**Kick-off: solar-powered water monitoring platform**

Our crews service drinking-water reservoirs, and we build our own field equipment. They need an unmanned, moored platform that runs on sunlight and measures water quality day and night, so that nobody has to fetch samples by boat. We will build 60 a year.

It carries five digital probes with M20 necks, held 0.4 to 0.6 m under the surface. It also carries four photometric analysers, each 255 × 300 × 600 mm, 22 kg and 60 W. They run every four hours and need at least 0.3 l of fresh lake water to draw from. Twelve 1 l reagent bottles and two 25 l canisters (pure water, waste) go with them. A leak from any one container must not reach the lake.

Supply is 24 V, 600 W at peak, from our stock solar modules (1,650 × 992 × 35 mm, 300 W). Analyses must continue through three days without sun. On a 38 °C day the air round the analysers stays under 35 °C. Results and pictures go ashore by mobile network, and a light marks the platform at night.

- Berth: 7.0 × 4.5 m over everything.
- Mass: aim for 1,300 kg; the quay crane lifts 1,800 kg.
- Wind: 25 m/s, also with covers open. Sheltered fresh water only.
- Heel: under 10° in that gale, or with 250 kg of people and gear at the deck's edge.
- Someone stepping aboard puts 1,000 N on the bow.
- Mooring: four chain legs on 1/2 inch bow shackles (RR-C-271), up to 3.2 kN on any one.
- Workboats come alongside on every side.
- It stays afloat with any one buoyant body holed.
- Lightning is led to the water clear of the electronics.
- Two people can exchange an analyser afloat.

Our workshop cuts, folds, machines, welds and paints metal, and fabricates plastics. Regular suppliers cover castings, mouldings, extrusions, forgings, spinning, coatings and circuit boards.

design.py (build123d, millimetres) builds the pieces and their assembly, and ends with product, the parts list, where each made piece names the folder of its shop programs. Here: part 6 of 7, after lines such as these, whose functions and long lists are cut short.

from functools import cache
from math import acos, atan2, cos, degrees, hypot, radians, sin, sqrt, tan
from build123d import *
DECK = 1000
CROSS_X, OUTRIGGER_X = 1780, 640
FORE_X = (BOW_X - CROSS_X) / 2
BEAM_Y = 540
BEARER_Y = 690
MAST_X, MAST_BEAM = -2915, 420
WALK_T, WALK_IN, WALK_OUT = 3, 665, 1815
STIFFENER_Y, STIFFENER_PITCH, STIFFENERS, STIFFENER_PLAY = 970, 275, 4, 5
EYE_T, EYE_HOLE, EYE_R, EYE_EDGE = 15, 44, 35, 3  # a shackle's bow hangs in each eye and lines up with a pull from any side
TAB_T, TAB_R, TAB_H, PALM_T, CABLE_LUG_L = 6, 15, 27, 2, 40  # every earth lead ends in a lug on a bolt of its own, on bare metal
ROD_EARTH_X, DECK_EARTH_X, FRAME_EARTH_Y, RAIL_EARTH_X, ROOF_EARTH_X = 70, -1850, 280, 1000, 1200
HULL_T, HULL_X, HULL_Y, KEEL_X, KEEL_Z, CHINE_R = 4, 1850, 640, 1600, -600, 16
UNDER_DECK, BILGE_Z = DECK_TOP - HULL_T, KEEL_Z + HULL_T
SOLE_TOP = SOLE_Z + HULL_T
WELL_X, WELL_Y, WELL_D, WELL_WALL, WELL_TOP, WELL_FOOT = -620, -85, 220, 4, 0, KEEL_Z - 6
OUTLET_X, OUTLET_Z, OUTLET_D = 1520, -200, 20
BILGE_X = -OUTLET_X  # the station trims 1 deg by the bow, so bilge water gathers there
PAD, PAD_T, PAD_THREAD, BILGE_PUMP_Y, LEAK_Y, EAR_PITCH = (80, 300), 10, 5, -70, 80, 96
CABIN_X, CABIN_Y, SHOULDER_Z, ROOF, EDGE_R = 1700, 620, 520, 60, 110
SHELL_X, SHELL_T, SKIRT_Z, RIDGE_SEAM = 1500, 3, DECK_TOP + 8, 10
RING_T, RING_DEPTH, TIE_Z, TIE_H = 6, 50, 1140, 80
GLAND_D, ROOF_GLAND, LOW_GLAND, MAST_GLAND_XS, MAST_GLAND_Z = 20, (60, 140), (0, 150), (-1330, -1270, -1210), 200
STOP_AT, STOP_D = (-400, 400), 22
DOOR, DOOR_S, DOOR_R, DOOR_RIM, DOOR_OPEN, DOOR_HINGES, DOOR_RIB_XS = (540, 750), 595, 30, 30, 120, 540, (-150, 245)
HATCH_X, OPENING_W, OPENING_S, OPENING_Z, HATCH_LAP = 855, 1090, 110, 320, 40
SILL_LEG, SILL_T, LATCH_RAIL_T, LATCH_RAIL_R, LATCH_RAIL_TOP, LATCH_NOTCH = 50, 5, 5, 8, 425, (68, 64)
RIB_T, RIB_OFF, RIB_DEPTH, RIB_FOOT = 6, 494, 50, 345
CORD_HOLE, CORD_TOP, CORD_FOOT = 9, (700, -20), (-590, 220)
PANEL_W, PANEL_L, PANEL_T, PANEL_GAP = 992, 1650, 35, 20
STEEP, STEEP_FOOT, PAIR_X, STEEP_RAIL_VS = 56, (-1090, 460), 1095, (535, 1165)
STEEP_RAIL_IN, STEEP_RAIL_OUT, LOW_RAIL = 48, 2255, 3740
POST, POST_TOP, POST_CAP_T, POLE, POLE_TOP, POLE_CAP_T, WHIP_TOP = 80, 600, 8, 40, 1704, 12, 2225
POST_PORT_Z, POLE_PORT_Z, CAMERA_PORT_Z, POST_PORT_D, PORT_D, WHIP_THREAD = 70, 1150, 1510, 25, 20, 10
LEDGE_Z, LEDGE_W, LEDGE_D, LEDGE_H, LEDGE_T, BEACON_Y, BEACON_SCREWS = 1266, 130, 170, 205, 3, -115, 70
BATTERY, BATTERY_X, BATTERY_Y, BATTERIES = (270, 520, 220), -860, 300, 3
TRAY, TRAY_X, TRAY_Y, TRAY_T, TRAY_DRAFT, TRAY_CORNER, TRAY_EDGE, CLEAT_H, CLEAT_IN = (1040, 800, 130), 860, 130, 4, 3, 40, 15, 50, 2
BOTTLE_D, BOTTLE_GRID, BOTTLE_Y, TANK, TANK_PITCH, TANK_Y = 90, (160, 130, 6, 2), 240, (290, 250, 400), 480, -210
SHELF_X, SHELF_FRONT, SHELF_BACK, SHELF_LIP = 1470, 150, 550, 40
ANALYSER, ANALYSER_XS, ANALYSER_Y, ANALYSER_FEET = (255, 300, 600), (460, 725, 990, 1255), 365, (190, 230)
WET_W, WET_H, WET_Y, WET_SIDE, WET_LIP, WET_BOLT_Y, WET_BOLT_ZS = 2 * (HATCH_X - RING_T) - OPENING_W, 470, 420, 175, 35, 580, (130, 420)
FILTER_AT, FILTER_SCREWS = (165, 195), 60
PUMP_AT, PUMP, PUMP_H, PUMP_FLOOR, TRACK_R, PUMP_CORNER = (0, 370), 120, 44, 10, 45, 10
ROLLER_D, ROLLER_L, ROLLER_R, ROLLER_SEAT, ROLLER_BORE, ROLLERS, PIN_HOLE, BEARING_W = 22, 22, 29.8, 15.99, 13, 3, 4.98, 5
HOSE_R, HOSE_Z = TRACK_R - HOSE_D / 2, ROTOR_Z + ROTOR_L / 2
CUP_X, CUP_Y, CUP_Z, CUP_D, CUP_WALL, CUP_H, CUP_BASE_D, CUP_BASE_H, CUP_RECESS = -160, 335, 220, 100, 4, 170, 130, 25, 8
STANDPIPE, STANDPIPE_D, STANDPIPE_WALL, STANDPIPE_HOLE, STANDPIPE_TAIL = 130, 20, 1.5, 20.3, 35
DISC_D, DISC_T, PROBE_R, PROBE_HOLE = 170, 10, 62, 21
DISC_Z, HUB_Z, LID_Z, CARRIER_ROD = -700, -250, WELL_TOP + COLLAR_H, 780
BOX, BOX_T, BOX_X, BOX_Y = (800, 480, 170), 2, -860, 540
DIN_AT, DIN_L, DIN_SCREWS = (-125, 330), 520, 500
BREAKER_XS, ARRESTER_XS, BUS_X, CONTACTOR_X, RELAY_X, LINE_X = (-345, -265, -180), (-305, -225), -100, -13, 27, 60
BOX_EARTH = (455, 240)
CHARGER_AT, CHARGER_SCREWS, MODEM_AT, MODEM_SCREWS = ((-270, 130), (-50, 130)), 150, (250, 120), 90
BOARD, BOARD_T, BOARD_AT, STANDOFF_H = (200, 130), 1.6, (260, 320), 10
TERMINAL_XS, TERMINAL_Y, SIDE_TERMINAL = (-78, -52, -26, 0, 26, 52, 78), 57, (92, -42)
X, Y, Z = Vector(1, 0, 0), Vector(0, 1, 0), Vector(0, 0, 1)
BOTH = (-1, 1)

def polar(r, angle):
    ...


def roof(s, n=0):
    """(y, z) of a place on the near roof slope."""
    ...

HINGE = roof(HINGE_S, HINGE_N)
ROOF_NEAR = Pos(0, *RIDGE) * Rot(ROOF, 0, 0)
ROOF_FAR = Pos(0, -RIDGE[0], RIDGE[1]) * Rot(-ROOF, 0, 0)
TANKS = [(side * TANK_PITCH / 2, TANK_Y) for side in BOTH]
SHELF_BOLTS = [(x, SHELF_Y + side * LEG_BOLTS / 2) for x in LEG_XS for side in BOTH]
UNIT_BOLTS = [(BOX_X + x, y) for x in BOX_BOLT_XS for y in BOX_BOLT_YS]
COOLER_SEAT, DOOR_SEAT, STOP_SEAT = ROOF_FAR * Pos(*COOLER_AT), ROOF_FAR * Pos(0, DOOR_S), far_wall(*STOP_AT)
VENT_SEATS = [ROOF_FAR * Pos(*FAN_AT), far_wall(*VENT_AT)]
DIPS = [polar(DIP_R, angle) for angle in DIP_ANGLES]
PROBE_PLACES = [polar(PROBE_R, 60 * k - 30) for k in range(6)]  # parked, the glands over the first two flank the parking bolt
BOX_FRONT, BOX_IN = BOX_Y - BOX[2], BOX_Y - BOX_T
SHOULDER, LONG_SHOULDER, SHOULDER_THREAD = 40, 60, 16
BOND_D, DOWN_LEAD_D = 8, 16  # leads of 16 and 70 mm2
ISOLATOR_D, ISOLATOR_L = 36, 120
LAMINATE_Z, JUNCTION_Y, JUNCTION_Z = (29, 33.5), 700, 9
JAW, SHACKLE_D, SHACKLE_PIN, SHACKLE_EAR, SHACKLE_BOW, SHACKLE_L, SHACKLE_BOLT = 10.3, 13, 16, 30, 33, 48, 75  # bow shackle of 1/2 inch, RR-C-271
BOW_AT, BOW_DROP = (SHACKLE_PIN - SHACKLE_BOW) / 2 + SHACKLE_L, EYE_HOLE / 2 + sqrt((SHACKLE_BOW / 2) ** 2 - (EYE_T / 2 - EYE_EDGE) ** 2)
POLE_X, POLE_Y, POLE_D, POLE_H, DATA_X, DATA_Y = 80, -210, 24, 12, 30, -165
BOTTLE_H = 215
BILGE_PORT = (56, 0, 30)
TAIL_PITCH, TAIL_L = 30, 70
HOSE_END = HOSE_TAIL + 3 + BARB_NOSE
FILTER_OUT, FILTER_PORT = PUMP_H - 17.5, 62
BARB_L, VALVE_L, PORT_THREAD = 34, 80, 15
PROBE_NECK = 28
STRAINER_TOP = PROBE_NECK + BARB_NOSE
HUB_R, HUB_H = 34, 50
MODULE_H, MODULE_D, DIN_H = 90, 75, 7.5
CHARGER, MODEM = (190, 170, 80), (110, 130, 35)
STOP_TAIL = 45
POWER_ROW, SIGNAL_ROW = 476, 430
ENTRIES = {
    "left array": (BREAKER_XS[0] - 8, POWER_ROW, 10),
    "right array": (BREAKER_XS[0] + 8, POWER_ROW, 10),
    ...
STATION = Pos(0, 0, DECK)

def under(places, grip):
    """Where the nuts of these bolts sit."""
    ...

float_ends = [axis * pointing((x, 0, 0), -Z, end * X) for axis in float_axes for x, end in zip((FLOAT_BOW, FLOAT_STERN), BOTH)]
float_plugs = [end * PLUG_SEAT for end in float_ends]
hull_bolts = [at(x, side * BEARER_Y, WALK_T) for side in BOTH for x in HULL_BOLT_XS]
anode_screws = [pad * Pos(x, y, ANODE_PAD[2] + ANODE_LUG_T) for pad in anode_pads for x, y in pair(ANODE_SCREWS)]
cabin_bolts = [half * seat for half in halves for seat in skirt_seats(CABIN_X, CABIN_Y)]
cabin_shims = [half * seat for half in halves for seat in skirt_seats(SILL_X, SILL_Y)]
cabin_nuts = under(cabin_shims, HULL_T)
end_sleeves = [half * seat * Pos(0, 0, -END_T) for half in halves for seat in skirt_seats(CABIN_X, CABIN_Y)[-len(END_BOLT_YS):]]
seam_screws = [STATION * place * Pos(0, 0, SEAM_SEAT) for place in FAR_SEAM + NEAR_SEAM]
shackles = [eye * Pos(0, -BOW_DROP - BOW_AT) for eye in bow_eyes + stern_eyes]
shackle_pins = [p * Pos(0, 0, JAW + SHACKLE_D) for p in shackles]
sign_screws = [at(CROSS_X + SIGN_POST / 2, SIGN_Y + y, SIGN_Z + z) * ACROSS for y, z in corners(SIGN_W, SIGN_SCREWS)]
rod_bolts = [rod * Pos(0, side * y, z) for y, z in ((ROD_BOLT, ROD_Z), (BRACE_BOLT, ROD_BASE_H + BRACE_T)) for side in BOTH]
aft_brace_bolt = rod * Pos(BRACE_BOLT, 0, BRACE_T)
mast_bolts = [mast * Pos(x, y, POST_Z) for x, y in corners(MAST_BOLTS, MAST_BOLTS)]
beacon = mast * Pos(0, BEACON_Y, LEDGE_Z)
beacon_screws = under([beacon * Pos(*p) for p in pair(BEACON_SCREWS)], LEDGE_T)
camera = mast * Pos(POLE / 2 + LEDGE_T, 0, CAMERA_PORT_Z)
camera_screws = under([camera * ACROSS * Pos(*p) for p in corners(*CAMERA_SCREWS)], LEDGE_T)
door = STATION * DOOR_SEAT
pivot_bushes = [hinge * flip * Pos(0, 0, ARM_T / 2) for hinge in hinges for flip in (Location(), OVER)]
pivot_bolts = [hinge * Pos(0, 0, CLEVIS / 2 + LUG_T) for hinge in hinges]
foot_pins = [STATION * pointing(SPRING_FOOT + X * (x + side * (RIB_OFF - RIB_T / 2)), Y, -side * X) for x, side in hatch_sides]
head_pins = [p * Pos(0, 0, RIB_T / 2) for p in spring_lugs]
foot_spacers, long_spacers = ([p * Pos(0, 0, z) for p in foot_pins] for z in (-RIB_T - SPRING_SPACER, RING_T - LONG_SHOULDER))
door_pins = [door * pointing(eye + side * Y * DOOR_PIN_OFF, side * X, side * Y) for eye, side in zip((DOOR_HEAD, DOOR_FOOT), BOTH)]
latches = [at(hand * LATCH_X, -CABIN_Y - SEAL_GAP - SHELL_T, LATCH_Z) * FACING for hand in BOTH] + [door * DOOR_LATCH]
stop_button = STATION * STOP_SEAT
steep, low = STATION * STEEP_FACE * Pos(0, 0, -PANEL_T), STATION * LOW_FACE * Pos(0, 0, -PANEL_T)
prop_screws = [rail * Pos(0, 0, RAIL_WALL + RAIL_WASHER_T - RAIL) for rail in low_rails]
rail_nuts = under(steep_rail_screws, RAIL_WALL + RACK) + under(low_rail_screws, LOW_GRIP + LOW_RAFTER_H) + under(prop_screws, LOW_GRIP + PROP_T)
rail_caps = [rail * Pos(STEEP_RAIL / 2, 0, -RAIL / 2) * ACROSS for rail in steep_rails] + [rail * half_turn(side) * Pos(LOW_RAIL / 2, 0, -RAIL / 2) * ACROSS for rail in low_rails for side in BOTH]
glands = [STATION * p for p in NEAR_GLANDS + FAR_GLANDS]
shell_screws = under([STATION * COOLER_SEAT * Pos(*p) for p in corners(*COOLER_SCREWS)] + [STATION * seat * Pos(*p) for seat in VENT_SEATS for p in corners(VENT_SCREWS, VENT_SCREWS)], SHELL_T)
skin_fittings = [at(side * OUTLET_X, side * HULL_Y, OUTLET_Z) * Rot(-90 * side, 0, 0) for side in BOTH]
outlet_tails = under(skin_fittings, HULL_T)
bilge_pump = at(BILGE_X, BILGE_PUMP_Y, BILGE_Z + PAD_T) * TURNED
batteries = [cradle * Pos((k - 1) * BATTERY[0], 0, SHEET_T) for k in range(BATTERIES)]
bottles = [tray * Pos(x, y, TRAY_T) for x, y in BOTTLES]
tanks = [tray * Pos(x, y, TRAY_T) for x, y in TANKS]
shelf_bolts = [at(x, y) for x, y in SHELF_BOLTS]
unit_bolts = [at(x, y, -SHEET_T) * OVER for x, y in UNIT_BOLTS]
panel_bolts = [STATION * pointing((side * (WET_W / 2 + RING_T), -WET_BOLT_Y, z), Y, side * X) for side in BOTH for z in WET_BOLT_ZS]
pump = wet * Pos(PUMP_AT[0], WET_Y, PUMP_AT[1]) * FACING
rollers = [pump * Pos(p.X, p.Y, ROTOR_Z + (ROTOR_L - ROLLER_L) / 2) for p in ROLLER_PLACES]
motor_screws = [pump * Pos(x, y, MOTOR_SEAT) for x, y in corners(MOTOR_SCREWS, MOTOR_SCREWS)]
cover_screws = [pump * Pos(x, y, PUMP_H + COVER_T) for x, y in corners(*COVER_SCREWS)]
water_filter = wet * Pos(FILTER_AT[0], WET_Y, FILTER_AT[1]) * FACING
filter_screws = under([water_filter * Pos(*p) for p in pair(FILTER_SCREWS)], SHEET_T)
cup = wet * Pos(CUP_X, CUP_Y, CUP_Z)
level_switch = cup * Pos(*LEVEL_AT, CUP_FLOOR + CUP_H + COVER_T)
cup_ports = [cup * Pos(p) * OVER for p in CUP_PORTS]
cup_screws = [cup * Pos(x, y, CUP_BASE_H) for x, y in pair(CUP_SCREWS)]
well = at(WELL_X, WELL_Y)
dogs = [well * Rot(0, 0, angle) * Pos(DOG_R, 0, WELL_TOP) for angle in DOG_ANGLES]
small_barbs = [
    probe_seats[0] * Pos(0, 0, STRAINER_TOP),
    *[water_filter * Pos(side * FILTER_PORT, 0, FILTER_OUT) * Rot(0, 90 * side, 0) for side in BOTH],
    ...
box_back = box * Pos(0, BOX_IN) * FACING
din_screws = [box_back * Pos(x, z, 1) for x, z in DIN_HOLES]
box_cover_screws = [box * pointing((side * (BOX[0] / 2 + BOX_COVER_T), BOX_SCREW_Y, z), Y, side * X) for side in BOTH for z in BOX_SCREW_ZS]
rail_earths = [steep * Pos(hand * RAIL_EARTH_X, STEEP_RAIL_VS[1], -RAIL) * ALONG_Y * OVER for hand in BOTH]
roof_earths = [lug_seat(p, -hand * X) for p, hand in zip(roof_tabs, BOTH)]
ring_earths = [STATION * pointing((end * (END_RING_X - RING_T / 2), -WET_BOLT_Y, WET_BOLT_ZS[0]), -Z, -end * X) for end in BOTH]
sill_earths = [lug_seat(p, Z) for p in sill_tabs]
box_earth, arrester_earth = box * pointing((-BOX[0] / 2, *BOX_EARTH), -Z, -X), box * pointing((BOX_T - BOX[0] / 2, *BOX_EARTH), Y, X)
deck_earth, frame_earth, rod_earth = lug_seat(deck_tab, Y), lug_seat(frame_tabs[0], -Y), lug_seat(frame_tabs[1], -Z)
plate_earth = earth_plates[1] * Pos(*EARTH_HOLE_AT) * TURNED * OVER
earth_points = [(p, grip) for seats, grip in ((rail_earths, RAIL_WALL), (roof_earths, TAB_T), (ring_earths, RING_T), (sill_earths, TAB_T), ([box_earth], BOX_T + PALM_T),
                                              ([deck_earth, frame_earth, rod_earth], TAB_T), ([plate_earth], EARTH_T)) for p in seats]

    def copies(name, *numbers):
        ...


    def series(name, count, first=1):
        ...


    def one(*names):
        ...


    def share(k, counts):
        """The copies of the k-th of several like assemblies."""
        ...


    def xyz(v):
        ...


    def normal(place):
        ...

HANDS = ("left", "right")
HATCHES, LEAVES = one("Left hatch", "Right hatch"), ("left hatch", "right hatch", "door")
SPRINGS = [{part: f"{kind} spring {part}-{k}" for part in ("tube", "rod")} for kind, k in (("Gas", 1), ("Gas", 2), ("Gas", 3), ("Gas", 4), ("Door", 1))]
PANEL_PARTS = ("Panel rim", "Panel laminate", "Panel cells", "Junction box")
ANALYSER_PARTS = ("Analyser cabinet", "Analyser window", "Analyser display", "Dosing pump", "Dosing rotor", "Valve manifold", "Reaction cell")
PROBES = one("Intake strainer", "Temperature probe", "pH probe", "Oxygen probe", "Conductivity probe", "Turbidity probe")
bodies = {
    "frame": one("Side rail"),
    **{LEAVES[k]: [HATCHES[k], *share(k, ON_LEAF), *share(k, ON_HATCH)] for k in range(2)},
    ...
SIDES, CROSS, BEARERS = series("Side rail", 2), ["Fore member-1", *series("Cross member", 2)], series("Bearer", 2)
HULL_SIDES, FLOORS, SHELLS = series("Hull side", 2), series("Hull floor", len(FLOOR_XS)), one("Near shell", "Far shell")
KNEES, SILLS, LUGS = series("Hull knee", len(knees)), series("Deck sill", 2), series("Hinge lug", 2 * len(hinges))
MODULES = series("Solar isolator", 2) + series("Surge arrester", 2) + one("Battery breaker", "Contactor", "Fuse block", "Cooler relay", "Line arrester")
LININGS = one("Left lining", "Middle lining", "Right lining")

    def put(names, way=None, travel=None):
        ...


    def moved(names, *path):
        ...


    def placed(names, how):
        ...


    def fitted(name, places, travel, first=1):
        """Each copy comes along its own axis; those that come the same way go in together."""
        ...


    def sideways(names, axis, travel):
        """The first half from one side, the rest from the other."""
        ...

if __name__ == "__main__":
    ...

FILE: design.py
    def group(name, steps, *way):
        return [{"group": name, "steps": steps}, *(put if len(way) == 2 and not isinstance(way[1], Vector) else moved)([f"@{name}"], *way)]

    def bolted(bolt, nut, places, travel, first=1):
        return fitted(bolt, places, travel, first) + fitted(nut, under(places, 0), 30, first)

    EARTH_LUGS = series("Earth lug", 10) + one("Galvanic isolator") + series("Large earth lug", 3)

    def earthed(away, *numbers):
        """Lug, bolt and nut of these earth points; away leads out into the open."""
        ways = [(k, normal(earth_points[k - 1][0])) for k in numbers]
        return [step for k, out in ways for name, travel in ((EARTH_LUGS[k - 1], 20), (f"Earth bolt-{k}", 40), (f"Earth nut-{k}", -18)) for step in moved([name], out * travel, away)]

    def rails_and_panels(face, rails, screws, screw, first_nut, first_rail, first_panel, side, more):
        """Two rails with their nuts and caps, two panels and six clamps."""
        out = normal(face)
        return [
            *put(rails, out, 100),
            *more,
            *put(series(screw, 4, screws), out, 120),
            *put(series("Rail nut", 4, first_nut), -out, 30),
            *[step for k in (0, 1, 2)[::side] for step in put(copies("Channel nut", 3 * first_rail - 2 + k, 3 * first_rail + 1 + k), side * X, LOW_RAIL)],
            *[step for k in range(2) for step in put([f"{part}-{first_panel + k}" for part in PANEL_PARTS], out, 100)],
            *put(series("End clamp", 4, 2 * first_rail - 1) + series("Mid clamp", 2, first_rail), out, 60),
            *put(series("Clamp screw", 6, 3 * first_rail - 2), out, 70),
        ]

    hull_steps = [
        *put(one("Hull bottom")),
        *sideways(HULL_SIDES, Y, 100),
        *put(FLOORS + one("Bilge pad"), Z, 600),
        *put(one("Probe well"), Z, 650),
        *put(one("Sole"), Z, 550),  # the bilge under it stays bare metal
        *put(series("Hull skid", 2), -Z, 50),
        *put(one("Battery cradle", "Step") + series("Shelf leg", 4), Z, 600),
        *put(series("Battery cleat", 2) + series("Tray end", 4), Z, 600),
        *put(one("Well flange"), Z, 100),
        *put(one("Shelf brace"), Z, 550),
        *put(series("Gunwale", 2), Z, 150),
        *put(series("End deck", 2), Z, 150),
        *sideways(series("Bolt backing", 8), Y, 100),
        *sideways(KNEES[:8] + one("Anode pad") + KNEES[8:] + ["Anode pad-2"], Y, 100),
        *[step for name in SILLS for step in put([name], Z, 150)],
        *put(series("Earth tab", 4, 3), Z, 150),
        *fitted("Cabin nut", cabin_nuts, 20),
        *earthed(Z * 200, 7, 8, 9, 11),
        *sideways(series("Anode", 2), Y, 100),
        *fitted("Anode screw", anode_screws, 100),
        *fitted("Skin fitting", skin_fittings, 50),
        *[step for k, tail in enumerate(outlet_tails, 1) for step in moved([f"Outlet tail-{k}"], normal(tail) * 100, Z * 400)],
        *put(one("Bilge pump", "Leak switch"), Z, 700),
        *put(series("Pad screw", 4), Z, 700),
        *moved(["Large hose clip-2"], -X * 12, Z * 140, X * 120, Z * 500),
        *[step for k, side in enumerate(BOTH) for step in moved([f"Hose clip-{8 + k}", f"Large hose clip-{3 + k}"], Y * -side * 320, Z * 300)],
        *[step for k, side in enumerate(BOTH, 1) for step in moved([f"Battery pad-{k}"], Y * -side * 30, Z * 600)],
        *put(series("Cradle pad", 2), Z, 600),
        *[step for name in series("Battery", BATTERIES) for step in put([name], Z, 600)],
        *put(series("Pole boot", 2 * BATTERIES), Z, 400),
        *group("hold-down", put(one("Hold-down")) + put(copies("Battery pad", 3), -Z, 20), Z, 400),
        *put(series("Hold-down bolt", 2), Z, 400),
        *[step for k, side in enumerate(BOTH, 1) for step in moved([f"Hold-down nut-{k}"], -Z * 30, X * side * 45, Z * 500)],
        *put(one("Spill tray"), Z, 600),
        *put(one("Bottle rack"), Z, 600),
        *put(series("Reagent bottle", 12) + one("Pure water tank", "Waste tank"), Z, 600),
    ]
    rotor_steps = [
        *put(one("Pump rotor")),
        *[step for k in range(ROLLERS) for step in group(f"roller {k + 1}", [
            *put(copies("Pump roller", k + 1)),
            *put([f"Bearing {ring} ring-{2 * k + 1}" for ring in ("outer", "inner")], -Y, 10),
            *put(copies("Roller sleeve", k + 1), Y, 20),
            *put([f"Bearing {ring} ring-{2 * k + 2}" for ring in ("outer", "inner")], Y, 10),
            *put(copies("Roller shim", 2 * k + 1), -Y, 10),
            *put(copies("Roller shim", 2 * k + 2), Y, 10),
        ], (rollers[k].position - pump.position).project_to_plane(Plane.XZ).normalized(), 40)],
        *put(series("Roller pin", ROLLERS), Y, 40),
    ]
    wet_steps = [
        *put(one("Wet panel")),
        *fitted("Panel nut", under(panel_bolts, 0), 20),
        *put(one("Cup bracket"), Y, 200),
        *put(one("Gear motor", "Motor shaft"), -Y, 60),
        *put(one("Pump housing"), Y, 120),
        *fitted("Motor screw", motor_screws, 70),
        *moved(one("Rotor key"), -X * 10, Y * 60),
        *group("rotor", rotor_steps, Y, 60),
        *put(one("Rotor washer"), Y, 30),
        *put(one("Rotor screw"), Y, 30),
        *group("pump tube", put(one("Pump hose")) + put(series("Tube clip", 2), -Z, 40) + put(series("Hose coupler", 2), -Z, 30) + put(copies("Hose clip", 4, 5), -Z, 20), Y, 50),
        *put(one("Pump cover"), Y, 30),
        *fitted("Pump cover screw", cover_screws, 30),
        *put(one("Filter head", "Filter bowl"), Y, 120),
        *fitted("Filter screw", filter_screws, 30),
        *fitted("Hose clip", small_barbs[1:3], 20, 2),
        *group("cup", [
            *put(one("Cup base")),
            *put(one("Standpipe"), Z, 60),
            *put(one("Hose barb", "Drain valve"), -Z, 30),
            *put(copies("Hose clip", 6, 7) + one("Large hose clip"), -Z, 20),
            *put(one("Cup wall"), Z, 150),
            *group("cup lid", put(one("Cup lid")) + put(one("Lid spigot"), -Z, 10) + put(one("Level switch"), Z, 80) + put(one("Level nut"), -Z, 70), Z, 80),
        ], Z, 300),
        *bolted("Cup screw", "Cup nut", cup_screws, 250),
    ]
    box_steps = [
        *put(one("Control box")),
        *fitted("Clinch nut", under(box_cover_screws, 0), 20),
        *put(copies("Earth lug", 11), -Y, 200),
        *earthed(-Y * 200, 10),
        *put(one("DIN rail", "Steep charger", "Low charger", "Modem") + series("Board spacer", 6), -Y, 200),
        *bolted("DIN screw", "DIN nut", din_screws, 200),
        *put(series("Device screw", 6) + series("Board screw", 6), Y, 30),
        *put(MODULES + one("Controller board"), -Y, 200),
        *put(series("Board screw", 6, 7), -Y, 200),
        *put(one("Entry plate"), Z, 70),
    ]
    shelf_steps = [
        *put(one("Shelf")),
        *put(one("Landing rib"), -Z, 60),
        *[step for k in range(1, 5) for step in put([f"{part}-{k}" for part in ANALYSER_PARTS], Z, 700)],
        *put(series("Analyser screw", 16), -Z, 60),
        *group("control box", box_steps, Z, 700),
        *fitted("Shelf bolt", unit_bolts, 60, 9),
        *moved(series("Shelf nut", len(UNIT_BOLTS), 9), Z * 20, -Y * 300),
        *put(one("Box cover"), -Y, 300),
        *fitted("Box cover screw", box_cover_screws, 30),
    ]
    liner_steps = [
        *put(one("Well liner")),
        *put(one("Liner ring"), Z, 400),
        *put(one("Well collar"), Z, 40),
        *put(one("Well seal"), -Z, DECK + 20),
        *put(["Well seal-2"], Z, 40),
    ]
    carrier_steps = [
        *put(one("Carrier rod")),
        *put(one("Probe hub"), Z, 400),
        *[step for name in ("Carrier nut-2", "Carrier nut-4", "Probe disc-1", "Carrier nut-1") for step in put([name], -Z, 800)],
        *put(PROBES, -Z, 60),
        *put(series("Probe nut", 6), Z, 50),
        *put(one("Hose clip"), Z, 20),
        *[step for name in ("Carrier nut-3", "Well spigot-1", "Well lid-1", "Rod seal-1", "Eye nut-1") for step in put([name], Z, 60)],
        *put(one("Hose gland", "Probe gland"), Z, 80),
    ]
    frame_steps = [
        *put(BEARERS[:1]),
        *put(CROSS[1:], Z, 100),
        *put(BEARERS[1:] + series("Bow beam", 2) + series("Stern stub", 2), Z, 100),
        *put(series("Outrigger", 4) + CROSS[:1] + one("Stern rail") + series("Ledger", 4), Z, 100),
        *put(SIDES + one("Fore beam", "Brace beam", "Mast beam"), Z, 100),
        *put(one("Bow rail", "Mast plate") + copies("Stern stub", 3, 4) + ["Tube cap-5"], Z, 100),
        *put(series("Tube cap", 4) + series("Mooring eye", 2) + series("Fender loop", 12) + series("Front post", 2) + series("Rear post", 2) + series("Sign post", 2), Z, 100),
        *put(series("Low rafter", 2), Z, 500),
        *put(one("Mast gusset") + series("Earth leg", 2) + series("Eye doubler", 2) + series("Frame tab", 2) + series("Strap stud", 8), -Z, 100),
        *put(series("Bow eye", 2), -Z, 100),
        *put(series("Earth plate", 2), -Y, 50),
        *earthed(-X * 100, 12),
        *earthed(-Z * 100, 13, 14),
    ]

    def strap_steps(k):
        stay = put(copies("Float stay", k // 2 + 1), -X, 60) if k % 4 in (0, 3) else []
        return put(copies("Float strap", k + 1)) + stay + put(copies("Strap liner", k + 1), X, 60)

    def float_steps(k):
        return [
            *put(copies("Float tube", k + 1)),
            *[step for j in (1, 2, 0, 3) for step in group(f"strap {4 * k + j + 1}", strap_steps(4 * k + j), BOTH[j // 2] * X, 2200)],
            *put(share(k, {"Float saddle": 4, "Float stop": 2}), Z, 150),
            *fitted("Float end", float_ends[2 * k:2 * k + 2], 50, 2 * k + 1),
            *placed(copies("Float core", k + 1), "poured"),
            *fitted("Float plug", float_plugs[2 * k:2 * k + 2], 30, 2 * k + 1),
        ]

    roof_out, door_out = normal(ROOF_NEAR), normal(ROOF_FAR)
    cabin_steps = [
        *put(SHELLS[1:]),
        *put(SHELLS[:1], -Y, 700),
        *sideways(copies("Ring frame", 2, 3), X, 1300),
        *sideways(copies("Ring frame", 1, 4), X, 200),
        *moved(series("Hatch sill", 2), Y * 100, -Z * 450),
        *moved(one("Door frame"), -door_out * 200, -Z * 1400),
        *put(series("Parking lug", 2) + series("Spring cheek", 4) + ["Door lug-2"], -Z, 1600),
        *put(one("Parking stop"), -Z, 1600),
        *put(LUGS[:8] + series("Earth tab", 2), roof_out, 100),
        *put(LUGS[8:] + series("Door stop", 2) + one("Buoy hook"), door_out, 100),
        *sideways(series("Cabin end", 2), X, 60),
        *fitted("Seam screw", seam_screws, 40),
        *placed(series("Seam bedding", 2) + LININGS + series("End lining", 2), "poured"),
        *put(one("Cabin cooler", "Vent fan", "Door seal"), door_out, 100),
        *put(one("Vent", "Stop button"), Y, 60),
        *fitted("Shell screw", shell_screws[:8], 30),
        *moved(series("Shell screw", 4, 9) + one("Button nut"), -Y * 120, -Z * 600),
        *fitted("Cable gland", glands, 50),
        *[step for k, gland in enumerate(glands, 1) for step in moved([f"Gland nut-{k}"], normal(gland) * -80, -Z * 1500)],
        *put(one("Parking nut"), -Z, 1500),
        *moved(one("Parking bolt body", "Parking bolt"), X * 70, -Z * 1500),
        *group("wet panel", wet_steps, -Z, 600),
        *[step for k, bolt in enumerate(panel_bolts, 1) for step in moved([f"Panel bolt-{k}"], normal(bolt) * 60, Y * 100, -Z * 600)],
        *earthed(roof_out * 100, 3, 4),
        *earthed(-Z * 300, 5, 6),
        *put(series("Hatch seal", 2), -Y, 100),
    ]

    def latch_steps(k):
        out = normal(latches[k])
        return [
            *moved(share(k, {"Latch housing": 1, "Latch handle": 1}), Plane(latches[k]).y_dir * 30, out * 110),
            *put(share(k, {"Latch screw": 2}), out, 30),
            *put(copies("Latch lever", k + 1), -out, 30),
        ]

    door_steps = [
        *put(one("Door")),
        *put(series("Door rib", 2) + copies("Latch nut", 5, 6), -door_out, 60),
        *put(one("Door cross rib", "Door lug"), -door_out, 60),
        *put(copies("Hinge arm", 5, 6), door_out, 100),
        *fitted("Pivot bush", pivot_bushes[8:], 20, 9),
        *placed(one("Door lining"), "poured"),
        *latch_steps(2),
        *[step for name in series("Door jam nut", 2) for step in put([name], -door_out, 60)],
        *put([*SPRINGS[4].values()], -door_out, 60),
        *bolted("Door pin", "Door pin nut", door_pins[:1], 60),
    ]

    def hatch_steps(k):
        return [
            *put([HATCHES[k]]),
            *put(share(k, {"Hatch rib": 2, "Latch nut": 2}), Y, 700),
            *put(share(k, {"Latch rail": 1}), Y, 700),
            *put(share(k, {"Spring lug": 2}), -roof_out, 100),
            *put(share(k, {"Hinge arm": 2, "Long rack post": 2, "Short rack post": 2}), roof_out, 100),
            *put(share(k, {"Rack rafter": 2}), normal(steep), 100),
            *put(share(k, {"Rack sleeve": 4}), normal(steep), 60),
            *fitted("Pivot bush", pivot_bushes[4 * k:4 * k + 4], 20, 4 * k + 1),
            *placed(share(k, {"Hatch lining": 1}), "poured"),
            *latch_steps(k),
            *[step for j in (2 * k, 2 * k + 1) for step in put([*SPRINGS[j].values()], -roof_out, 100)],
            *put(share(k, {"Eye spacer": 2}), -roof_out, 100),
            *bolted("Head pin", "Head pin nut", head_pins[2 * k:2 * k + 2], 60, 2 * k + 1),
        ]

    def through_door(name, place, travel=0):
        """From along its axis or from the side, under the collar ties to the door's bay, and out."""
        x, _, z = (place * Pos(0, 0, travel)).position
        return moved([name], normal(place) * travel if travel else Y * 40, Z * (door.position.Z - z), -X * x, Y * 1000)

    def out_of_well(lift, place=well):
        """Up, under the collar ties, and out by the door."""
        return Z * lift, -X * place.position.X, Y * (door.position.Y - place.position.Y), Z * 1400

    def dog_steps(k):
        return moved(share(k, {"Dog post": 1, "Well dog": 1}), *out_of_well(150, dogs[k])) + moved(copies("Dog nut", k + 1), -Z * 30, Plane(dogs[k]).x_dir * 80, *out_of_well(200, dogs[k]))

    def hang_door():
        """The latch, drawn shut, hooks under the frame; then the hinge side swings down between its lugs."""
        built, hung = group("door", door_steps, X * 13, door_out * 200)
        edge = door * Pos(-DOOR[0] / 2, 0, -SHELL_T - SILL_T)
        return [built, {**hung, "turn": {"at": xyz(edge.position), "axis": xyz(-Plane(door).y_dir), "angle": 4}}]

    def past_door(name, *first):
        """The door, drawn shut, is held open meanwhile."""
        return [{**step, "aside": {copy: xyz(door_out * 200) for copy in bodies["door"] + bodies["door latch"]}} for step in moved([name], *first, door_out * -40, Plane(door).y_dir * 100, door_out * 150, -Plane(door).y_dir * 500)]

    def shackle_steps(k):
        """The bow is turned level, and its jaw slides off the eye's rim."""
        place = shackles[k] * Pos(0, BOW_AT)
        turn = {"at": xyz(place.position), "axis": xyz(Plane(place).x_dir), "angle": 90}
        return [{**step, "turn": turn} for step in moved(copies("Shackle", k + 1), Z * (BOW_DROP + JAW - EYE_R - 0.8), normal(place) * 80, -Z * 200)]

    def rail_earth_steps(k):
        out, uphill = normal(steep), Plane(steep).y_dir * 600
        return moved(copies("Earth lug", k + 1), -out * 20, uphill) + moved(copies("Earth bolt", k + 1), -out * 30, uphill) + put(copies("Earth nut", k + 1), out, 60)

    def walkway_steps(k):
        return [
            *put(copies("Walkway", k + 1)),
            *put(share(k, {"Middle stiffener": STIFFENERS, "End stiffener": 2 * STIFFENERS}), -Z, 50),
            *(put(one("Front prop", "Rear prop"), Z, 50) if k == 0 else []),
        ]

    rod_steps = [
        *put(one("Rod foot")),
        *put(one("Lower rod"), Z, 50),
        *put(one("Side brace"), -Y, 100),
        *put(["Side brace-2"], Y, 100),
        *put(one("Aft brace"), X, 100),
        *put(one("Upper rod"), Z, 150),
        *put(one("Ball half"), Z, 350),
        *put(["Ball half-2"], Z, 200),
        *put(one("Rod plug"), Z, 50),
        *put(one("Spike"), Z, 50),
    ]
    mast_steps = [
        *put(["Mast plate-2"]),
        *[step for name in one("Mast post", "Post cap", "Mast pole", "Pole cap", "Whip antenna") for step in put([name], Z, 50)],
        *put(one("Beacon bracket"), -Y, 100),
        *sideways(series("Beacon cheek", 2), X, 50),
        *put(one("Camera plate", "Post grommet"), X, 50),
        *put(one("Pole grommet"), -Y, 200),
        *put(one("Beacon base", "Beacon lens"), -Y, 200),
        *put(one("Camera housing", "Camera yoke", "Camera head"), X, 100),
        *fitted("Mast unit screw", beacon_screws + camera_screws, 30),
    ]
    order = [
        *hull_steps,
        *group("instrument shelf", shelf_steps, Z, 200),
        *fitted("Shelf bolt", shelf_bolts, 30),
        *[step for k in (0, 1) for step in moved(series("Shelf nut", 8)[k::2], -Z * 50, Y * (100 - SHELF_BOLTS[k][1]), Z * 800)],
        *put(series("Frame pad", 8), Z, 150),
        *group("frame", frame_steps, Z, 1500),
        *put(series("Rail sleeve", 9) + series("Bearer sleeve", 8) + series("Outrigger sleeve", 8), Z, 80),
        *put(series("Rafter sleeve", 4), normal(low), 50),
        *[step for k in range(2) for step in group(f"walkway {k + 1}", walkway_steps(k), Z, 700)],
        *fitted("Hull bolt", hull_bolts, 140),
        *[step for name in ("Bolt bush", "Hull washer", "Hull nut") for step in put(series(name, 8), -Z, 50)],
        *[step for k in range(2) for step in group(f"edge pipe {k + 1}", put(copies("Edge pipe", k + 1)) + sideways(series("Pipe clip", 2, 2 * k + 1), X, 1200), Z, 300)],
        *[step for k in range(2) for step in group(f"float {k + 1}", float_steps(k), -Z, 800)],
        *put(series("Strap bolt", 8) + series("Stay bolt", 4), Z, 120),
        *put(series("Strap nut", 16) + series("Stay nut", 4), -Z, 30),
        *[step for name in series("Cabin bedding", 2) for step in put([name], Z, 100)],
        *fitted("Cabin shim", cabin_shims, 20),
        *group("cabin", cabin_steps, Z, 800),
        *fitted("End sleeve", end_sleeves, 40),
        *fitted("Cabin bolt", cabin_bolts, 40),
        *[step for k in range(2) for step in group(LEAVES[k], hatch_steps(k), Z * 14, roof_out * 300)],
        *[step for k, seat in enumerate(foot_spacers, 5) for step in through_door(f"Eye spacer-{k}", seat)],
        *[step for k, seat in enumerate(long_spacers, 1) for step in through_door(f"Long eye spacer-{k}", seat)],
        *[step for k, foot in enumerate(foot_pins, 1) for step in through_door(f"Foot pin-{k}", foot, 90)],
        *[step for k, nut_seat in enumerate(under(foot_pins, LONG_SHOULDER), 1) for step in through_door(f"Foot pin nut-{k}", nut_seat, 25)],
        *group("well liner", liner_steps, *out_of_well(DECK + 20)),  # afloat: ashore the hull stands on its skids
        *group("probe carrier", carrier_steps, *out_of_well(DECK - 30)),
        *[step for k in range(len(dogs)) for step in dog_steps(k)],
        *hang_door(),
        *[step for name in copies("Door jam nut", 3, 4) for step in past_door(name)],
        *past_door("Door pin-2", normal(door_pins[1]) * 60),
        *past_door("Door pin nut-2", normal(door_pins[1]) * -20),
        *put(series("Hinge shim", 8), roof_out, 60),
        *put(series("Hinge shim", 4, 9), door_out, 60),
        *bolted("Pivot bolt", "Pivot nut", pivot_bolts, 70),
        *rails_and_panels(low, series("Low rail", 2), 1, "Low rail screw", 9, 5, 5, 1, put(series("Rail washer", 6), normal(low), 60) + fitted("Prop screw", prop_screws, 60) + fitted("Rail nut", rail_nuts[12:], 30, 13)),
        *[step for k in range(2) for step in rails_and_panels(steep, series("Steep rail", 2, 2 * k + 1), 4 * k + 1, "Steep rail screw", 4 * k + 1, 2 * k + 1, 2 * k + 1, BOTH[k], rail_earth_steps(k))],
        *fitted("Rail cap", rail_caps, 40),
        *put(one("Rod base"), Z, 100),
        *put(series("Base sleeve", 4), Z, 50),
        *group("lightning rod", rod_steps, Z, 200),
        *bolted("Rod bolt", "Rod nut", rod_bolts, 130),
        *bolted("Stay bolt", "Stay nut", [aft_brace_bolt], 100, 5),
        *group("mast", mast_steps, Z, 200),
        *bolted("Mast bolt", "Mast nut", mast_bolts, 50),
        *put(one("Notice board"), Z, 700),
        *bolted("Sign screw", "Sign nut", sign_screws, 50),
        *moved(one("Lifebuoy"), -Plane(ROOF_FAR).y_dir * 55, normal(ROOF_FAR) * 200),
        *[step for k in range(len(shackles)) for step in shackle_steps(k)],
        *put(series("Mooring chain", 4), -Z, 60),
        *bolted("Shackle pin", "Shackle nut", shackle_pins, 80),
        *put(copies("Tyre", 1, 2, 3, 7), -Y, 200),
        *put(copies("Tyre", 4, 5, 6, 8), Y, 200),
        *put(copies("Tyre", 9, 12), -X, 400),
        *put(copies("Tyre", 10, 11), X, 400),
        *placed(series("Fender rope", 6) + series("Side lashing", 3) + series("Stern lashing", 2) + one("Bow lashing"), "tied"),
    ]

    # Electrics
    # Steep arrays: two strings of two modules, 64 V 19 A, 2 x 4 mm2 each -> isolator 32 A, arrester -> charger 50 A -> 16 mm2 -> fuse 63 A.
    # Low array: one string, 64 V 9.4 A -> isolator, arrester -> charger 30 A -> 10 mm2 -> fuse 40 A.
    # 24 V bus: three batteries, 600 Ah -> 35 mm2 -> breaker 100 A -> 35 mm2 -> fuse block. Battery, bus and charger leads are single cores, red and black; other cables carry both poles.
    # Fuse 15 A -> relay -> cooler, 10.5 A, 2 x 2.5 mm2. Fuse 15 A -> contactor -> analysers with their dosing drivers, 10 A, 2 x 2.5 mm2.
    # Fuse 3 A -> bilge pump, 1.3 A, which switches itself. Fuse 2 A -> line arrester -> camera, 0.5 A, which drives its own two motors.
    # Fuse 10 A -> board. The contactor's second pole feeds its sample pump stage, 2.5 A and 7 A at the start, with a relay that reverses the pump.
    # Resettable fuses on the board part the branches: beacon 0.13 A; logger 0.13 A; probes 0.15 A; valve, fan and coils 0.65 A.
    # Board outputs, each a low-side MOSFET: sample pump, reversing relay, drain valve, fan, beacon, contactor coil, cooler relay.
    # Board inputs: leak switch, waste tank level, cup level, stop button, bus voltage. One RS485 line serves probes, analysers and batteries; the logger hangs on the UART.
    # The stop button lies in the contactor's coil circuit, so it cuts the sample and dosing pumps. Beacon and RS485 lines have surge diodes.
    # A hot day takes 3.3 kWh of the 5.8 that the modules give: six analyses 1.2, standby 0.7, cooler 1.4; 600 W is the peak.
    # Each battery counts its charge through its own shunt. By the lowest of the three the board sheds the cooler at a half and the analysers at a quarter, and both if none answers.
    # The fan airs the cabin only while the cooler is off.
    # Earth, 16 mm2: module frames -> mid clamps' pins -> steep rails, which lie on bare seats of the hatches' rafters -> roof; end ring frames -> sill; arresters -> box -> sill.
    # Lightning, 70 mm2, all outside the cabin: rod -> frame, and by the down lead -> fore earth plate; frame -> galvanic isolator with its spark gap -> bow deck, 0.3 m in all.
    # Cable ties hold the runs to the ring frames, the rails and the frame; they aren't drawn
    # Water
    # Strainer -> filter -> pump, 12 ml a turn less the rollers' share, 2.9 l/min -> cup -> standpipe, 7 l/min -> bow outlet. A sample counts only if the cup fills.
    # After each sample the pump runs backward and washes filter and strainer with the cup's 0.8 l; the valve drains the rest to the same outlet.
    # The bilge pump and the cooler's condensate use the stern outlet.
    CORD, RED, EARTH, HOSE, LINE = "black rubber", "red plastic", "#6aa832 plastic", "#d9e6ea plastic", "white plastic"
    LANE_Z, RIDGE_Z, RUN_Y, RISER_X, BEND = 650, 1320, 100, 370, 3.3

    def cable(d, finish, *way):
        """A run from corner to corner; a name among the corners is the body that carries those after it."""
        body, points = "frame", []
        for item in way:
            if isinstance(item, str):
                body = item
            else:
                points.append((body, item.position if isinstance(item, Location) else Vector(item) + Z * DECK))
        ways = [(b - a).normalized() for (_, a), (_, b) in zip(points, points[1:])]
        through = [(*points[0], ways[0])]
        for (body, corner), a, b in zip(points[1:], ways, ways[1:]):
            reach = BEND * d * tan(radians(a.get_angle(b)) / 2)
            through += [(body, corner - a * reach, a), (body, corner + b * reach, b)]
        through.append((*points[-1], ways[-1]))
        return {"d": d, "finish": finish, "through": [[body, xyz(p), xyz(way)] for body, p, way in through]}

    def on(place, *points):
        return [place * Pos(*p) for p in points]

    def lead(seat, run, d=BOND_D):
        """Out of the lug on this seat, and so far straight on."""
        return on(seat, *[(CABLE_LUG_L + x, 0, (d + PALM_T) / 2) for x in (0, run)])

    MODULE_TOP, MODULE_FOOT = DIN_AT[1] + MODULE_H / 2, DIN_AT[1] - MODULE_H / 2
    CHARGER_TOP, TERMINAL_OUT = CHARGER_AT[0][1] + CHARGER[1] / 2, STANDOFF_H + BOARD_T + 4

    def terminal(k, row, lead):
        """Into the k-th terminal of the board's upper (1) or lower (-1) row."""
        x, z = BOARD_AT[0] + TERMINAL_XS[k], BOARD_AT[1] + row * (TERMINAL_Y + 4)
        return on(box_back, (x, z + row * lead, TERMINAL_OUT), (x, z, TERMINAL_OUT))

    def to_box(name, finish, *way, z=LANE_Z, end=None):
        x, y, d = ENTRIES[name]
        out, k = BOX_IN - y, x - BOARD_AT[0]
        if end is None and k not in TERMINAL_XS:
            end = on(box_back, (x, MODULE_TOP, out))
        elif end is None and y == POWER_ROW:
            end = [*on(box_back, (x, BOX[1] - 30, out)), *terminal(TERMINAL_XS.index(k), 1, 25)]
        elif end is None:
            end = [*on(box_back, (x, CHARGER_TOP + 15, out)), *terminal(TERMINAL_XS.index(k), -1, 34)]
        return cable(d, finish, *way, (BOX_X + x, y, z), *end)

    def entry_x(name):
        return BOX_X + ENTRIES[name][0]

    def link(d, finish, start, end, z):
        """A U in the box between two terminals, each (x, z, out)."""
        return cable(d, finish, *on(box_back, start, (start[0], z, start[2]), (end[0], z, end[2]), end))

    def to_board(k, x, out, z, d=4):
        return cable(d, CORD, *on(box_back, (x, MODULE_FOOT, out), (x, z, out)), *terminal(k, -1, BOARD_AT[1] - TERMINAL_Y - 4 - z))

    LEAD_Z = JUNCTION_Z + 10
    solar_cables = []
    for k, (hand, side) in enumerate(zip(HANDS, BOTH)):
        junction = steep * Pos(side * PAIR_X, PANEL_L / 2 + JUNCTION_Y, LEAD_Z)
        reach, gland, lane = (PANEL_W + PANEL_GAP) / 2, glands[k], 60 + 20 * k
        solar_cables += [
            cable(10, CORD, f"{hand} hatch", *on(junction, (60 - reach, 0, 0), (-160, 0, 0), (-80, 0, -35), (80, 0, -35), (160, 0, 0), (reach - 60, 0, 0))),
            to_box(f"{hand} array", CORD, f"{hand} hatch", *on(junction, (-side * (reach + 60), 0, 0), (-side * (reach + 300), 0, 0)), (side * 290, *HINGE),
                   "frame", (side * 170, *HINGE), *on(gland, (0, 0, 120), (0, 0, -90)), (side * ROOF_GLAND[0], lane, 1230), (entry_x(f"{hand} array"), lane, 1230)),
            cable(BOND_D, EARTH, f"{hand} hatch", *lead(rail_earths[k], 120), (side * RAIL_EARTH_X, *HINGE), "frame", *lead(roof_earths[k], 30)[::-1]),
        ]
    low_junction, low_reach = low * Pos(0, PANEL_W / 2, LEAD_Z), (PANEL_L + PANEL_GAP) / 2 - JUNCTION_Y
    solar_cables += [
        cable(10, CORD, *on(low_junction, (-low_reach, -60, 0), (-low_reach, -100, 0), (-low_reach, -180, -35), (low_reach, -180, -35), (low_reach, -100, 0), (low_reach, -60, 0))),
        to_box("low array", CORD, *on(low_junction, (low_reach, 60, 0), (low_reach, 90, 0), (low_reach, 170, -80), (0, 320, -80)), *on(glands[2], (0, 0, 200), (0, 0, -100)),
               (-110, 100 - CABIN_Y, 260), (-110, 100 - CABIN_Y, 600), (-110, -45, RIDGE_Z), (-RISER_X - 80, -45, RIDGE_Z), (-RISER_X - 80, 330, LANE_Z + 30), (entry_x("low array"), 330, LANE_Z + 30), z=LANE_Z + 30),
    ]

    battery_cables = []
    for side, name, finish in zip(BOTH, ("battery plus", "battery minus"), (RED, CORD)):
        poles = [b * Pos(side * POLE_X, POLE_Y, BATTERY[2] + POLE_H) for b in batteries]
        rise = 80 + 15 * side
        battery_cables += [cable(12, finish, *on(a, (6, 0, 0), (6, 0, rise), (BATTERY[0] / 2, POLE_D, rise)), *on(b, (-6, 0, rise), (-6, 0, 0))) for a, b in zip(poles, poles[1:])]
        pole = poles[0 if side < 0 else -1]
        battery_cables.append(to_box(name, finish, *on(pole, (0, 0, 0), (0, 0, 140)), (entry_x(name), RUN_Y, -20), (entry_x(name), RUN_Y, BOX[1] + 100), z=BOX[1] + 100))
    sockets = [b * Pos(side * DATA_X, DATA_Y, BATTERY[2] + POLE_H) for b in batteries for side in BOTH]
    data_x, data_z, data_top = BOARD_AT[0] + SIDE_TERMINAL[0], BOARD_AT[1] + SIDE_TERMINAL[1], LANE_Z - 40
    battery_cables += [
        *[cable(6, CORD, *on(a, (0, 0, 0), (0, 0, 45)), *on(b, (0, 0, 45), (0, 0, 0))) for a, b in zip(sockets[1::2], sockets[2::2])],
        to_box("battery bus", CORD, sockets[-1], (sockets[-1].position.X, BATTERY_Y + DATA_Y, data_top), z=data_top,
               end=on(box_back, (data_x, data_z, BOX_IN - SIGNAL_ROW), (data_x + 36, data_z, TERMINAL_OUT), (data_x + 4, data_z, TERMINAL_OUT))),
    ]

    earth_cables = [
        *[cable(BOND_D, EARTH, *lead(ring, 12), ring * Pos(CABLE_LUG_L + 25, 0, BOND_D), *lead(sill, 12)[::-1]) for ring, sill in zip(ring_earths, sill_earths)],
        cable(BOND_D, EARTH, *lead(box_earth, 50), *lead(sill_earths[2], 50)[::-1]),
        cable(DOWN_LEAD_D, CORD, *on(deck_earth, (ISOLATOR_L, 0, 0), (ISOLATOR_L + 25, 0, 0)), *lead(frame_earth, 25, DOWN_LEAD_D)[::-1]),
        cable(DOWN_LEAD_D, CORD, *lead(rod_earth, 340, DOWN_LEAD_D), *lead(plate_earth, 550, DOWN_LEAD_D)[::-1]),
    ]

    box_cables = [
        *[link(5, CORD, (a, MODULE_TOP, 25), (b, MODULE_TOP, 25), MODULE_TOP + 25) for a, b in zip(BREAKER_XS, ARRESTER_XS)],
        link(BOND_D, EARTH, (ARRESTER_XS[1], MODULE_FOOT, 12), (ARRESTER_XS[0] + 8, MODULE_FOOT, 12), BOX_EARTH[1]),
        cable(BOND_D, EARTH, *on(box_back, (ARRESTER_XS[0] - 8, MODULE_FOOT, 12), (ARRESTER_XS[0] - 8, BOX_EARTH[1], 12)), *lead(arrester_earth, BOX_IN - 12 - BOX_EARTH[0] - CABLE_LUG_L)[::-1]),
        cable(10, CORD, *on(box_back, (BREAKER_XS[0], MODULE_FOOT, 40), (BREAKER_XS[0], CHARGER_TOP, 40))),
        link(8, CORD, (BREAKER_XS[1], MODULE_FOOT, 40), (-20, CHARGER_TOP, 40), CHARGER_TOP + 35),
        *[link(12, finish, (BREAKER_XS[2] + x, MODULE_FOOT, out), (BUS_X + x + 4, MODULE_FOOT, out), MODULE_FOOT - 42) for finish, x, out in ((RED, -9, 12), (CORD, 9, 26))],
        *[link(9, finish, (BUS_X - 115, CHARGER_TOP, out), (BUS_X - 45, MODULE_FOOT, out), CHARGER_TOP + 35) for finish, out in ((RED, 52), (CORD, 62))],
        *[cable(8, finish, *on(box_back, (BUS_X + x, CHARGER_TOP, 58), (BUS_X + x, MODULE_FOOT, 58))) for finish, x in ((RED, 28), (CORD, 40))],
        *[link(d, CORD, (BUS_X + x, MODULE_TOP, out), (to, MODULE_TOP, out), MODULE_TOP + 36) for d, x, to, out in ((10, 0, CONTACTOR_X, 15), (10, 15, RELAY_X, 29), (6, 30, LINE_X, 43))],
        to_board(0, BUS_X + 45, 14, CHARGER_TOP + 20, 7),
        to_board(1, CONTACTOR_X + 8, 24, CHARGER_TOP + 13, 7),
        to_board(2, CONTACTOR_X - 8, 12, CHARGER_TOP + 5),
        to_board(2, RELAY_X, 18, CHARGER_TOP + 28),
        cable(5, CORD, *on(box_back, (BOARD_AT[0] + TERMINAL_XS[4] + 6, MODEM_AT[1] + MODEM[1] / 2, TERMINAL_OUT)), *terminal(4, -1, 30)),
    ]

    def from_stern(name, y, *way):
        return to_box(name, CORD, *way, (entry_x(name) + 80, y, LANE_Z))

    def over_ridge(name, y, k, *way):
        """Up from the last corner, along the ridge past the door's bay, and down the far slope; k is its place in the loom."""
        lane, x = 12 * k - 30, -RISER_X - 10 * k
        return from_stern(name, y, *way, (way[-1][0], lane, RIDGE_Z), (x, lane, RIDGE_Z), (x, y, LANE_Z))

    def from_bilge(name, y, height, lane_y, turn_z):
        return to_box(name, CORD, (BILGE_X, y, BILGE_Z + PAD_T + height), (BILGE_X, y, -300), (BILGE_X, lane_y, turn_z), (BILGE_X, lane_y, LANE_Z), (entry_x(name) - 80, lane_y, LANE_Z))

    def from_mast(name, k, offset, *way, end=None):
        """Down the mast, along the frame and in through the far wall."""
        (x, y), d, wall = offset, ENTRIES[name][2], MAST_GLAND_XS[k]
        deck_y, deck_z, top = BEARER_Y + 50 - 12 * k, WALK_T + d / 2 + 0.5, BOX[1] + 40 + 10 * k
        return to_box(name, CORD, *way, (MAST_X + x, y, POST_PORT_Z), (MAST_X + 100, y, POST_PORT_Z), (FORE_X - y, y + 80, deck_z), (FORE_X - y, BEAM_Y + y, deck_z), (-CROSS_X - 150, BEAM_Y + y, deck_z),
                      (-CROSS_X, deck_y, deck_z), (wall, deck_y, deck_z), (wall, deck_y, MAST_GLAND_Z), (wall, BOX_Y + 20, MAST_GLAND_Z), (wall, BOX_Y + 20, top),
                      (entry_x(name) - 80, BOX_Y - 10, top), z=top, end=end)

    ANALYSER_TOP, LIP_RUN, PANEL_RUN = ANALYSER[2], (SHELF_FRONT + 16, -SHELF_LIP - 15), 45 - WET_Y
    valve_at, tank_top = cup_ports[2] * Pos(-17, 0, 35), SOLE_TOP + TRAY_T + TANK[2]
    valve_y, level_x, level_y = valve_at.position.Y, level_switch.position.X, level_switch.position.Y
    antenna_x, antenna_out = ENTRIES["antenna"][0], BOX_IN - SIGNAL_ROW
    unit_cables = [
        over_ridge("pump", 440, 0, *on(pump, (0, 30, -80), (0, 120, -80)), (-60, -WET_Y - 80, 600)),
        over_ridge("valve", 400, 1, valve_at, (WET_W / 2 - 50, valve_y, CUP_Z - 35), (WET_W / 2 - 50, PANEL_RUN, LANE_Z)),
        over_ridge("cup", 388, 2, level_switch * Pos(0, 0, 14), (level_x, level_y, LANE_Z)),
        from_bilge("bilge", BILGE_PUMP_Y, 110, 388, 100),
        from_bilge("leak", LEAK_Y, 60, 412, 0),
        from_stern("tank", 376, tanks[1] * Pos(0, 20, TANK[2]), (TRAY_X + TANKS[1][0], TRAY_Y + TANK_Y + 20, LIP_RUN[1]), (TRAY_X + TANKS[1][0], *LIP_RUN), (-RISER_X, *LIP_RUN),
                   (-RISER_X, RUN_Y, LIP_RUN[1]), (-RISER_X, RUN_Y, 50), (-RISER_X, 376, 50), (-RISER_X, 376, LANE_Z)),
        from_stern("stop", 418, stop_button * Pos(0, 0, -STOP_TAIL), (STOP_AT[0], 418, STOP_AT[1]), (STOP_AT[0], 418, LANE_Z)),
        over_ridge("fan", 300, 3, *on(STATION * VENT_SEATS[0], (0, 0, -28), (0, 0, -100)), (RISER_X + 60, 235, 945)),
        over_ridge("cooler", 350, 4, *on(STATION * COOLER_SEAT, (-160, 200, -45), (-160, 200, -120)), (RISER_X + 40, 340, 760)),
        *[cable(d, CORD, (a + 30, y, ANALYSER_TOP), (a + 30, y, LANE_Z), (b - 30, y, LANE_Z), (b - 30, y, ANALYSER_TOP)) for d, y in ((10, 450), (6, 430)) for a, b in zip(ANALYSER_XS, ANALYSER_XS[1:])],
        *[over_ridge(name, y, k, (RISER_X, y, ANALYSER_TOP), (RISER_X, y, LANE_Z)) for name, y, k in (("analysers", 450, 6), ("analyser bus", 430, 5))],
        from_mast("beacon", 0, (0, 7.5), beacon, (MAST_X, BEACON_Y, POLE_PORT_Z), (MAST_X, 7.5, POLE_PORT_Z)),
        from_mast("camera", 1, (-8, 0), camera, (MAST_X - 8, 0, CAMERA_PORT_Z)),
        from_mast("antenna", 2, (0, -7.5), (MAST_X, 0, POLE_TOP), (MAST_X, -7.5, CAMERA_PORT_Z + 60),
                  end=on(box_back, (antenna_x, CHARGER_TOP + 25, antenna_out), (antenna_x + 20, CHARGER_TOP + 25, 20), (antenna_x + 20, MODEM_AT[1] + MODEM[1] / 2, 20))),
    ]

    # The carrier's cable and hose hang in a bight that reaches over its whole lift
    SOCKET_Z, BIGHT_Z = HUB_Z + HUB_H - 15, 950
    probe_cables = [cable(5, CORD, "probe carrier", *on(well, (p.X, p.Y, DISC_Z + PROBE_NECK), (p.X, p.Y, SOCKET_Z), (*tuple(p * HUB_R / PROBE_R)[:2], SOCKET_Z))) for p in PROBE_PLACES[1:]]
    intake, riser = PROBE_PLACES[:2]
    probe_cables.append(to_box("probes", CORD, "probe carrier", *on(well, (riser.X / 3, riser.Y / 3, SOCKET_Z + 15), (riser.X / 3, riser.Y / 3, SOCKET_Z + 60), (riser.X, riser.Y, -60), (riser.X, riser.Y, WELL_TOP + 100)),
                               "frame", (entry_x("probes"), 100, BIGHT_Z), (entry_x("probes"), 300, BIGHT_Z)))

    def to_outlet(tail, k, reach, *way):
        """To the large (0) or the small (1) barb."""
        return cable((25, 12)[k], HOSE, *way, *on(tail, (BOTH[k] * TAIL_PITCH / 2, 0, reach), (BOTH[k] * TAIL_PITCH / 2, 0, TAIL_L)))

    def from_cup(k, port, length):
        reach, (x, y, _) = 240 - 70 * k, port.position
        return to_outlet(outlet_tails[0], k, reach, port * Pos(0, 0, length), (x, y, 40), (x, reach + HULL_T - HULL_Y, OUTLET_Z))

    filter_line, GUNWALE_RUN = water_filter * Pos(0, 0, FILTER_OUT), (HULL_Y - 40, UNDER_DECK - 40)
    hoses = [
        cable(12, HOSE, "probe carrier", *on(well, (intake.X, intake.Y, DISC_Z + STRAINER_TOP), (intake.X, intake.Y, WELL_TOP + 100)), "frame", (-440, -120, BIGHT_Z), (-380, -250, BIGHT_Z),
              *on(filter_line, (215, 300, 0), (215, 0, 0), (FILTER_PORT, 0, 0))),
        cable(12, HOSE, *on(filter_line, (-FILTER_PORT, 0, 0), (PUMP_AT[0] + HOSE_R - FILTER_AT[0], 0, 0)), pump * Pos(HOSE_R, -HOSE_END, HOSE_Z)),
        cable(12, HOSE, *on(pump, (-HOSE_R, -HOSE_END, HOSE_Z), (-HOSE_R, CUP_Z - PUMP_AT[1] - 90, HOSE_Z)), *on(cup_ports[0], (0, 0, 90), (0, 0, BARB_L))),
        from_cup(0, cup_ports[1], STANDPIPE_TAIL),
        from_cup(1, cup_ports[2], VALVE_L),
        to_outlet(outlet_tails[1], 0, 220, *on(bilge_pump * Pos(BILGE_PORT), (0, 0, 0), (84, 0, 0), (84, 0, 440)), (BILGE_X - 140, *GUNWALE_RUN), (OUTLET_X + 160, *GUNWALE_RUN), (OUTLET_X + 160, 416, GUNWALE_RUN[1])),
        to_outlet(outlet_tails[1], 1, 140, *on(STATION * COOLER_SEAT, (160, 210, -45), (160, 210, -130)), (OUTLET_X + 15, 337, LANE_Z + 30), (OUTLET_X + 15, 496, -100)),
    ]
    ANALYSER_FRONT = ANALYSER_Y - ANALYSER[1] / 2

    def to_analyser(k, port, d, source, z):
        x, y = ANALYSER_XS[k] + 20 * (port - 2), RUN_Y + 35
        start = source.position
        return cable(d, LINE, source, (start.X, start.Y, z), (x, y, z), (x, y, 25), (x, ANALYSER_FRONT, 25))

    # Each analyser's sample line dips into the cup, 67 under the level that the standpipe sets
    for k, dip in enumerate(DIPS):
        (x, y, _), run_x = (cup * Pos(dip)).position, WET_W / 2 - 30 + 5 * k
        hoses += [
            cable(3.2, LINE, (x, y, CUP_Z + 80), (x, y, WET_H - 20 + 5 * k), (run_x, y, WET_H - 20 + 5 * k), (run_x, y, SOLE_TOP + 3), (run_x, RUN_Y + 15, SOLE_TOP + 3), (run_x, RUN_Y + 15, -25 - 5 * k),
                  (ANALYSER_XS[k] + 60, RUN_Y + 15, -25 - 5 * k), (ANALYSER_XS[k] + 60, RUN_Y + 15, 25), (ANALYSER_XS[k] + 60, ANALYSER_FRONT, 25)),
            *[to_analyser(k, port, 3.2, bottles[3 * k + port] * Pos(0, 0, BOTTLE_H), -120 - 6 * port) for port in range(3)],
            *[to_analyser(k, 3 + j, 4, tank * Pos(12 * k - 18, 0, TANK[2]), tank_top + 20 + 8 * j) for j, tank in enumerate(tanks)],
        ]

    # A cord hangs from each hatch's inner rib, long enough for its whole swing: it pulls the open hatch down from inside
    pull_cords = [
        cable(6, "#e8c21a plastic", leaf, *[(side * (HATCH_X - RIB_OFF + out), *roof(*CORD_TOP)) for out in (RIB_T / 2, 50)], "frame", (side * 410, roof(*CORD_TOP)[0], -300), (side * 410, -540, -300),
              (side * 410, -540, CORD_FOOT[1]), (side * 360, *CORD_FOOT), (side * (WET_W / 2 + RING_T), *CORD_FOOT))
        for leaf, side in zip(LEAVES, BOTH)
    ]
    cables = solar_cables + battery_cables + earth_cables + box_cables + unit_cables + probe_cables + hoses + pull_cords

    PUMPS = ["sample pump", *[f"dosing pump {k}" for k in range(1, 5)]]
    hose_ends = [xyz((barb * Pos(0, 0, -3)).position) for barb in small_barbs[4:2:-1]]
    gale = [  # 25 m/s: from behind on the steep panels; the whole station's drag on one mooring, ahead, abeam or astern; an open hatch on a locked spring
        *[{"on": copy, "newtons": 800, "way": xyz(normal(steep))} for copy in series("Panel rim", 4)],
        *[{"on": copy, "newtons": 3200, "way": xyz(way)} for copy, way in (("Bow eye-1", -X), ("Bow eye-2", Y), ("Mooring eye-2", polar(1, 30)))],
        {"on": "Foot pin-2", "newtons": 2400, "way": xyz((Y - Z).normalized())},
    ]
    afloat = [  # at 10 deg of heel the low float lifts 6.8 kN; a man steps from a boat onto the bow
        *[{"on": copy, "newtons": 1700, "way": [0, 0, 1]} for copy in series("Float saddle", 4)],
        {"on": "Bow rail-1", "newtons": 1000, "way": [0, 0, -1]},
    ]
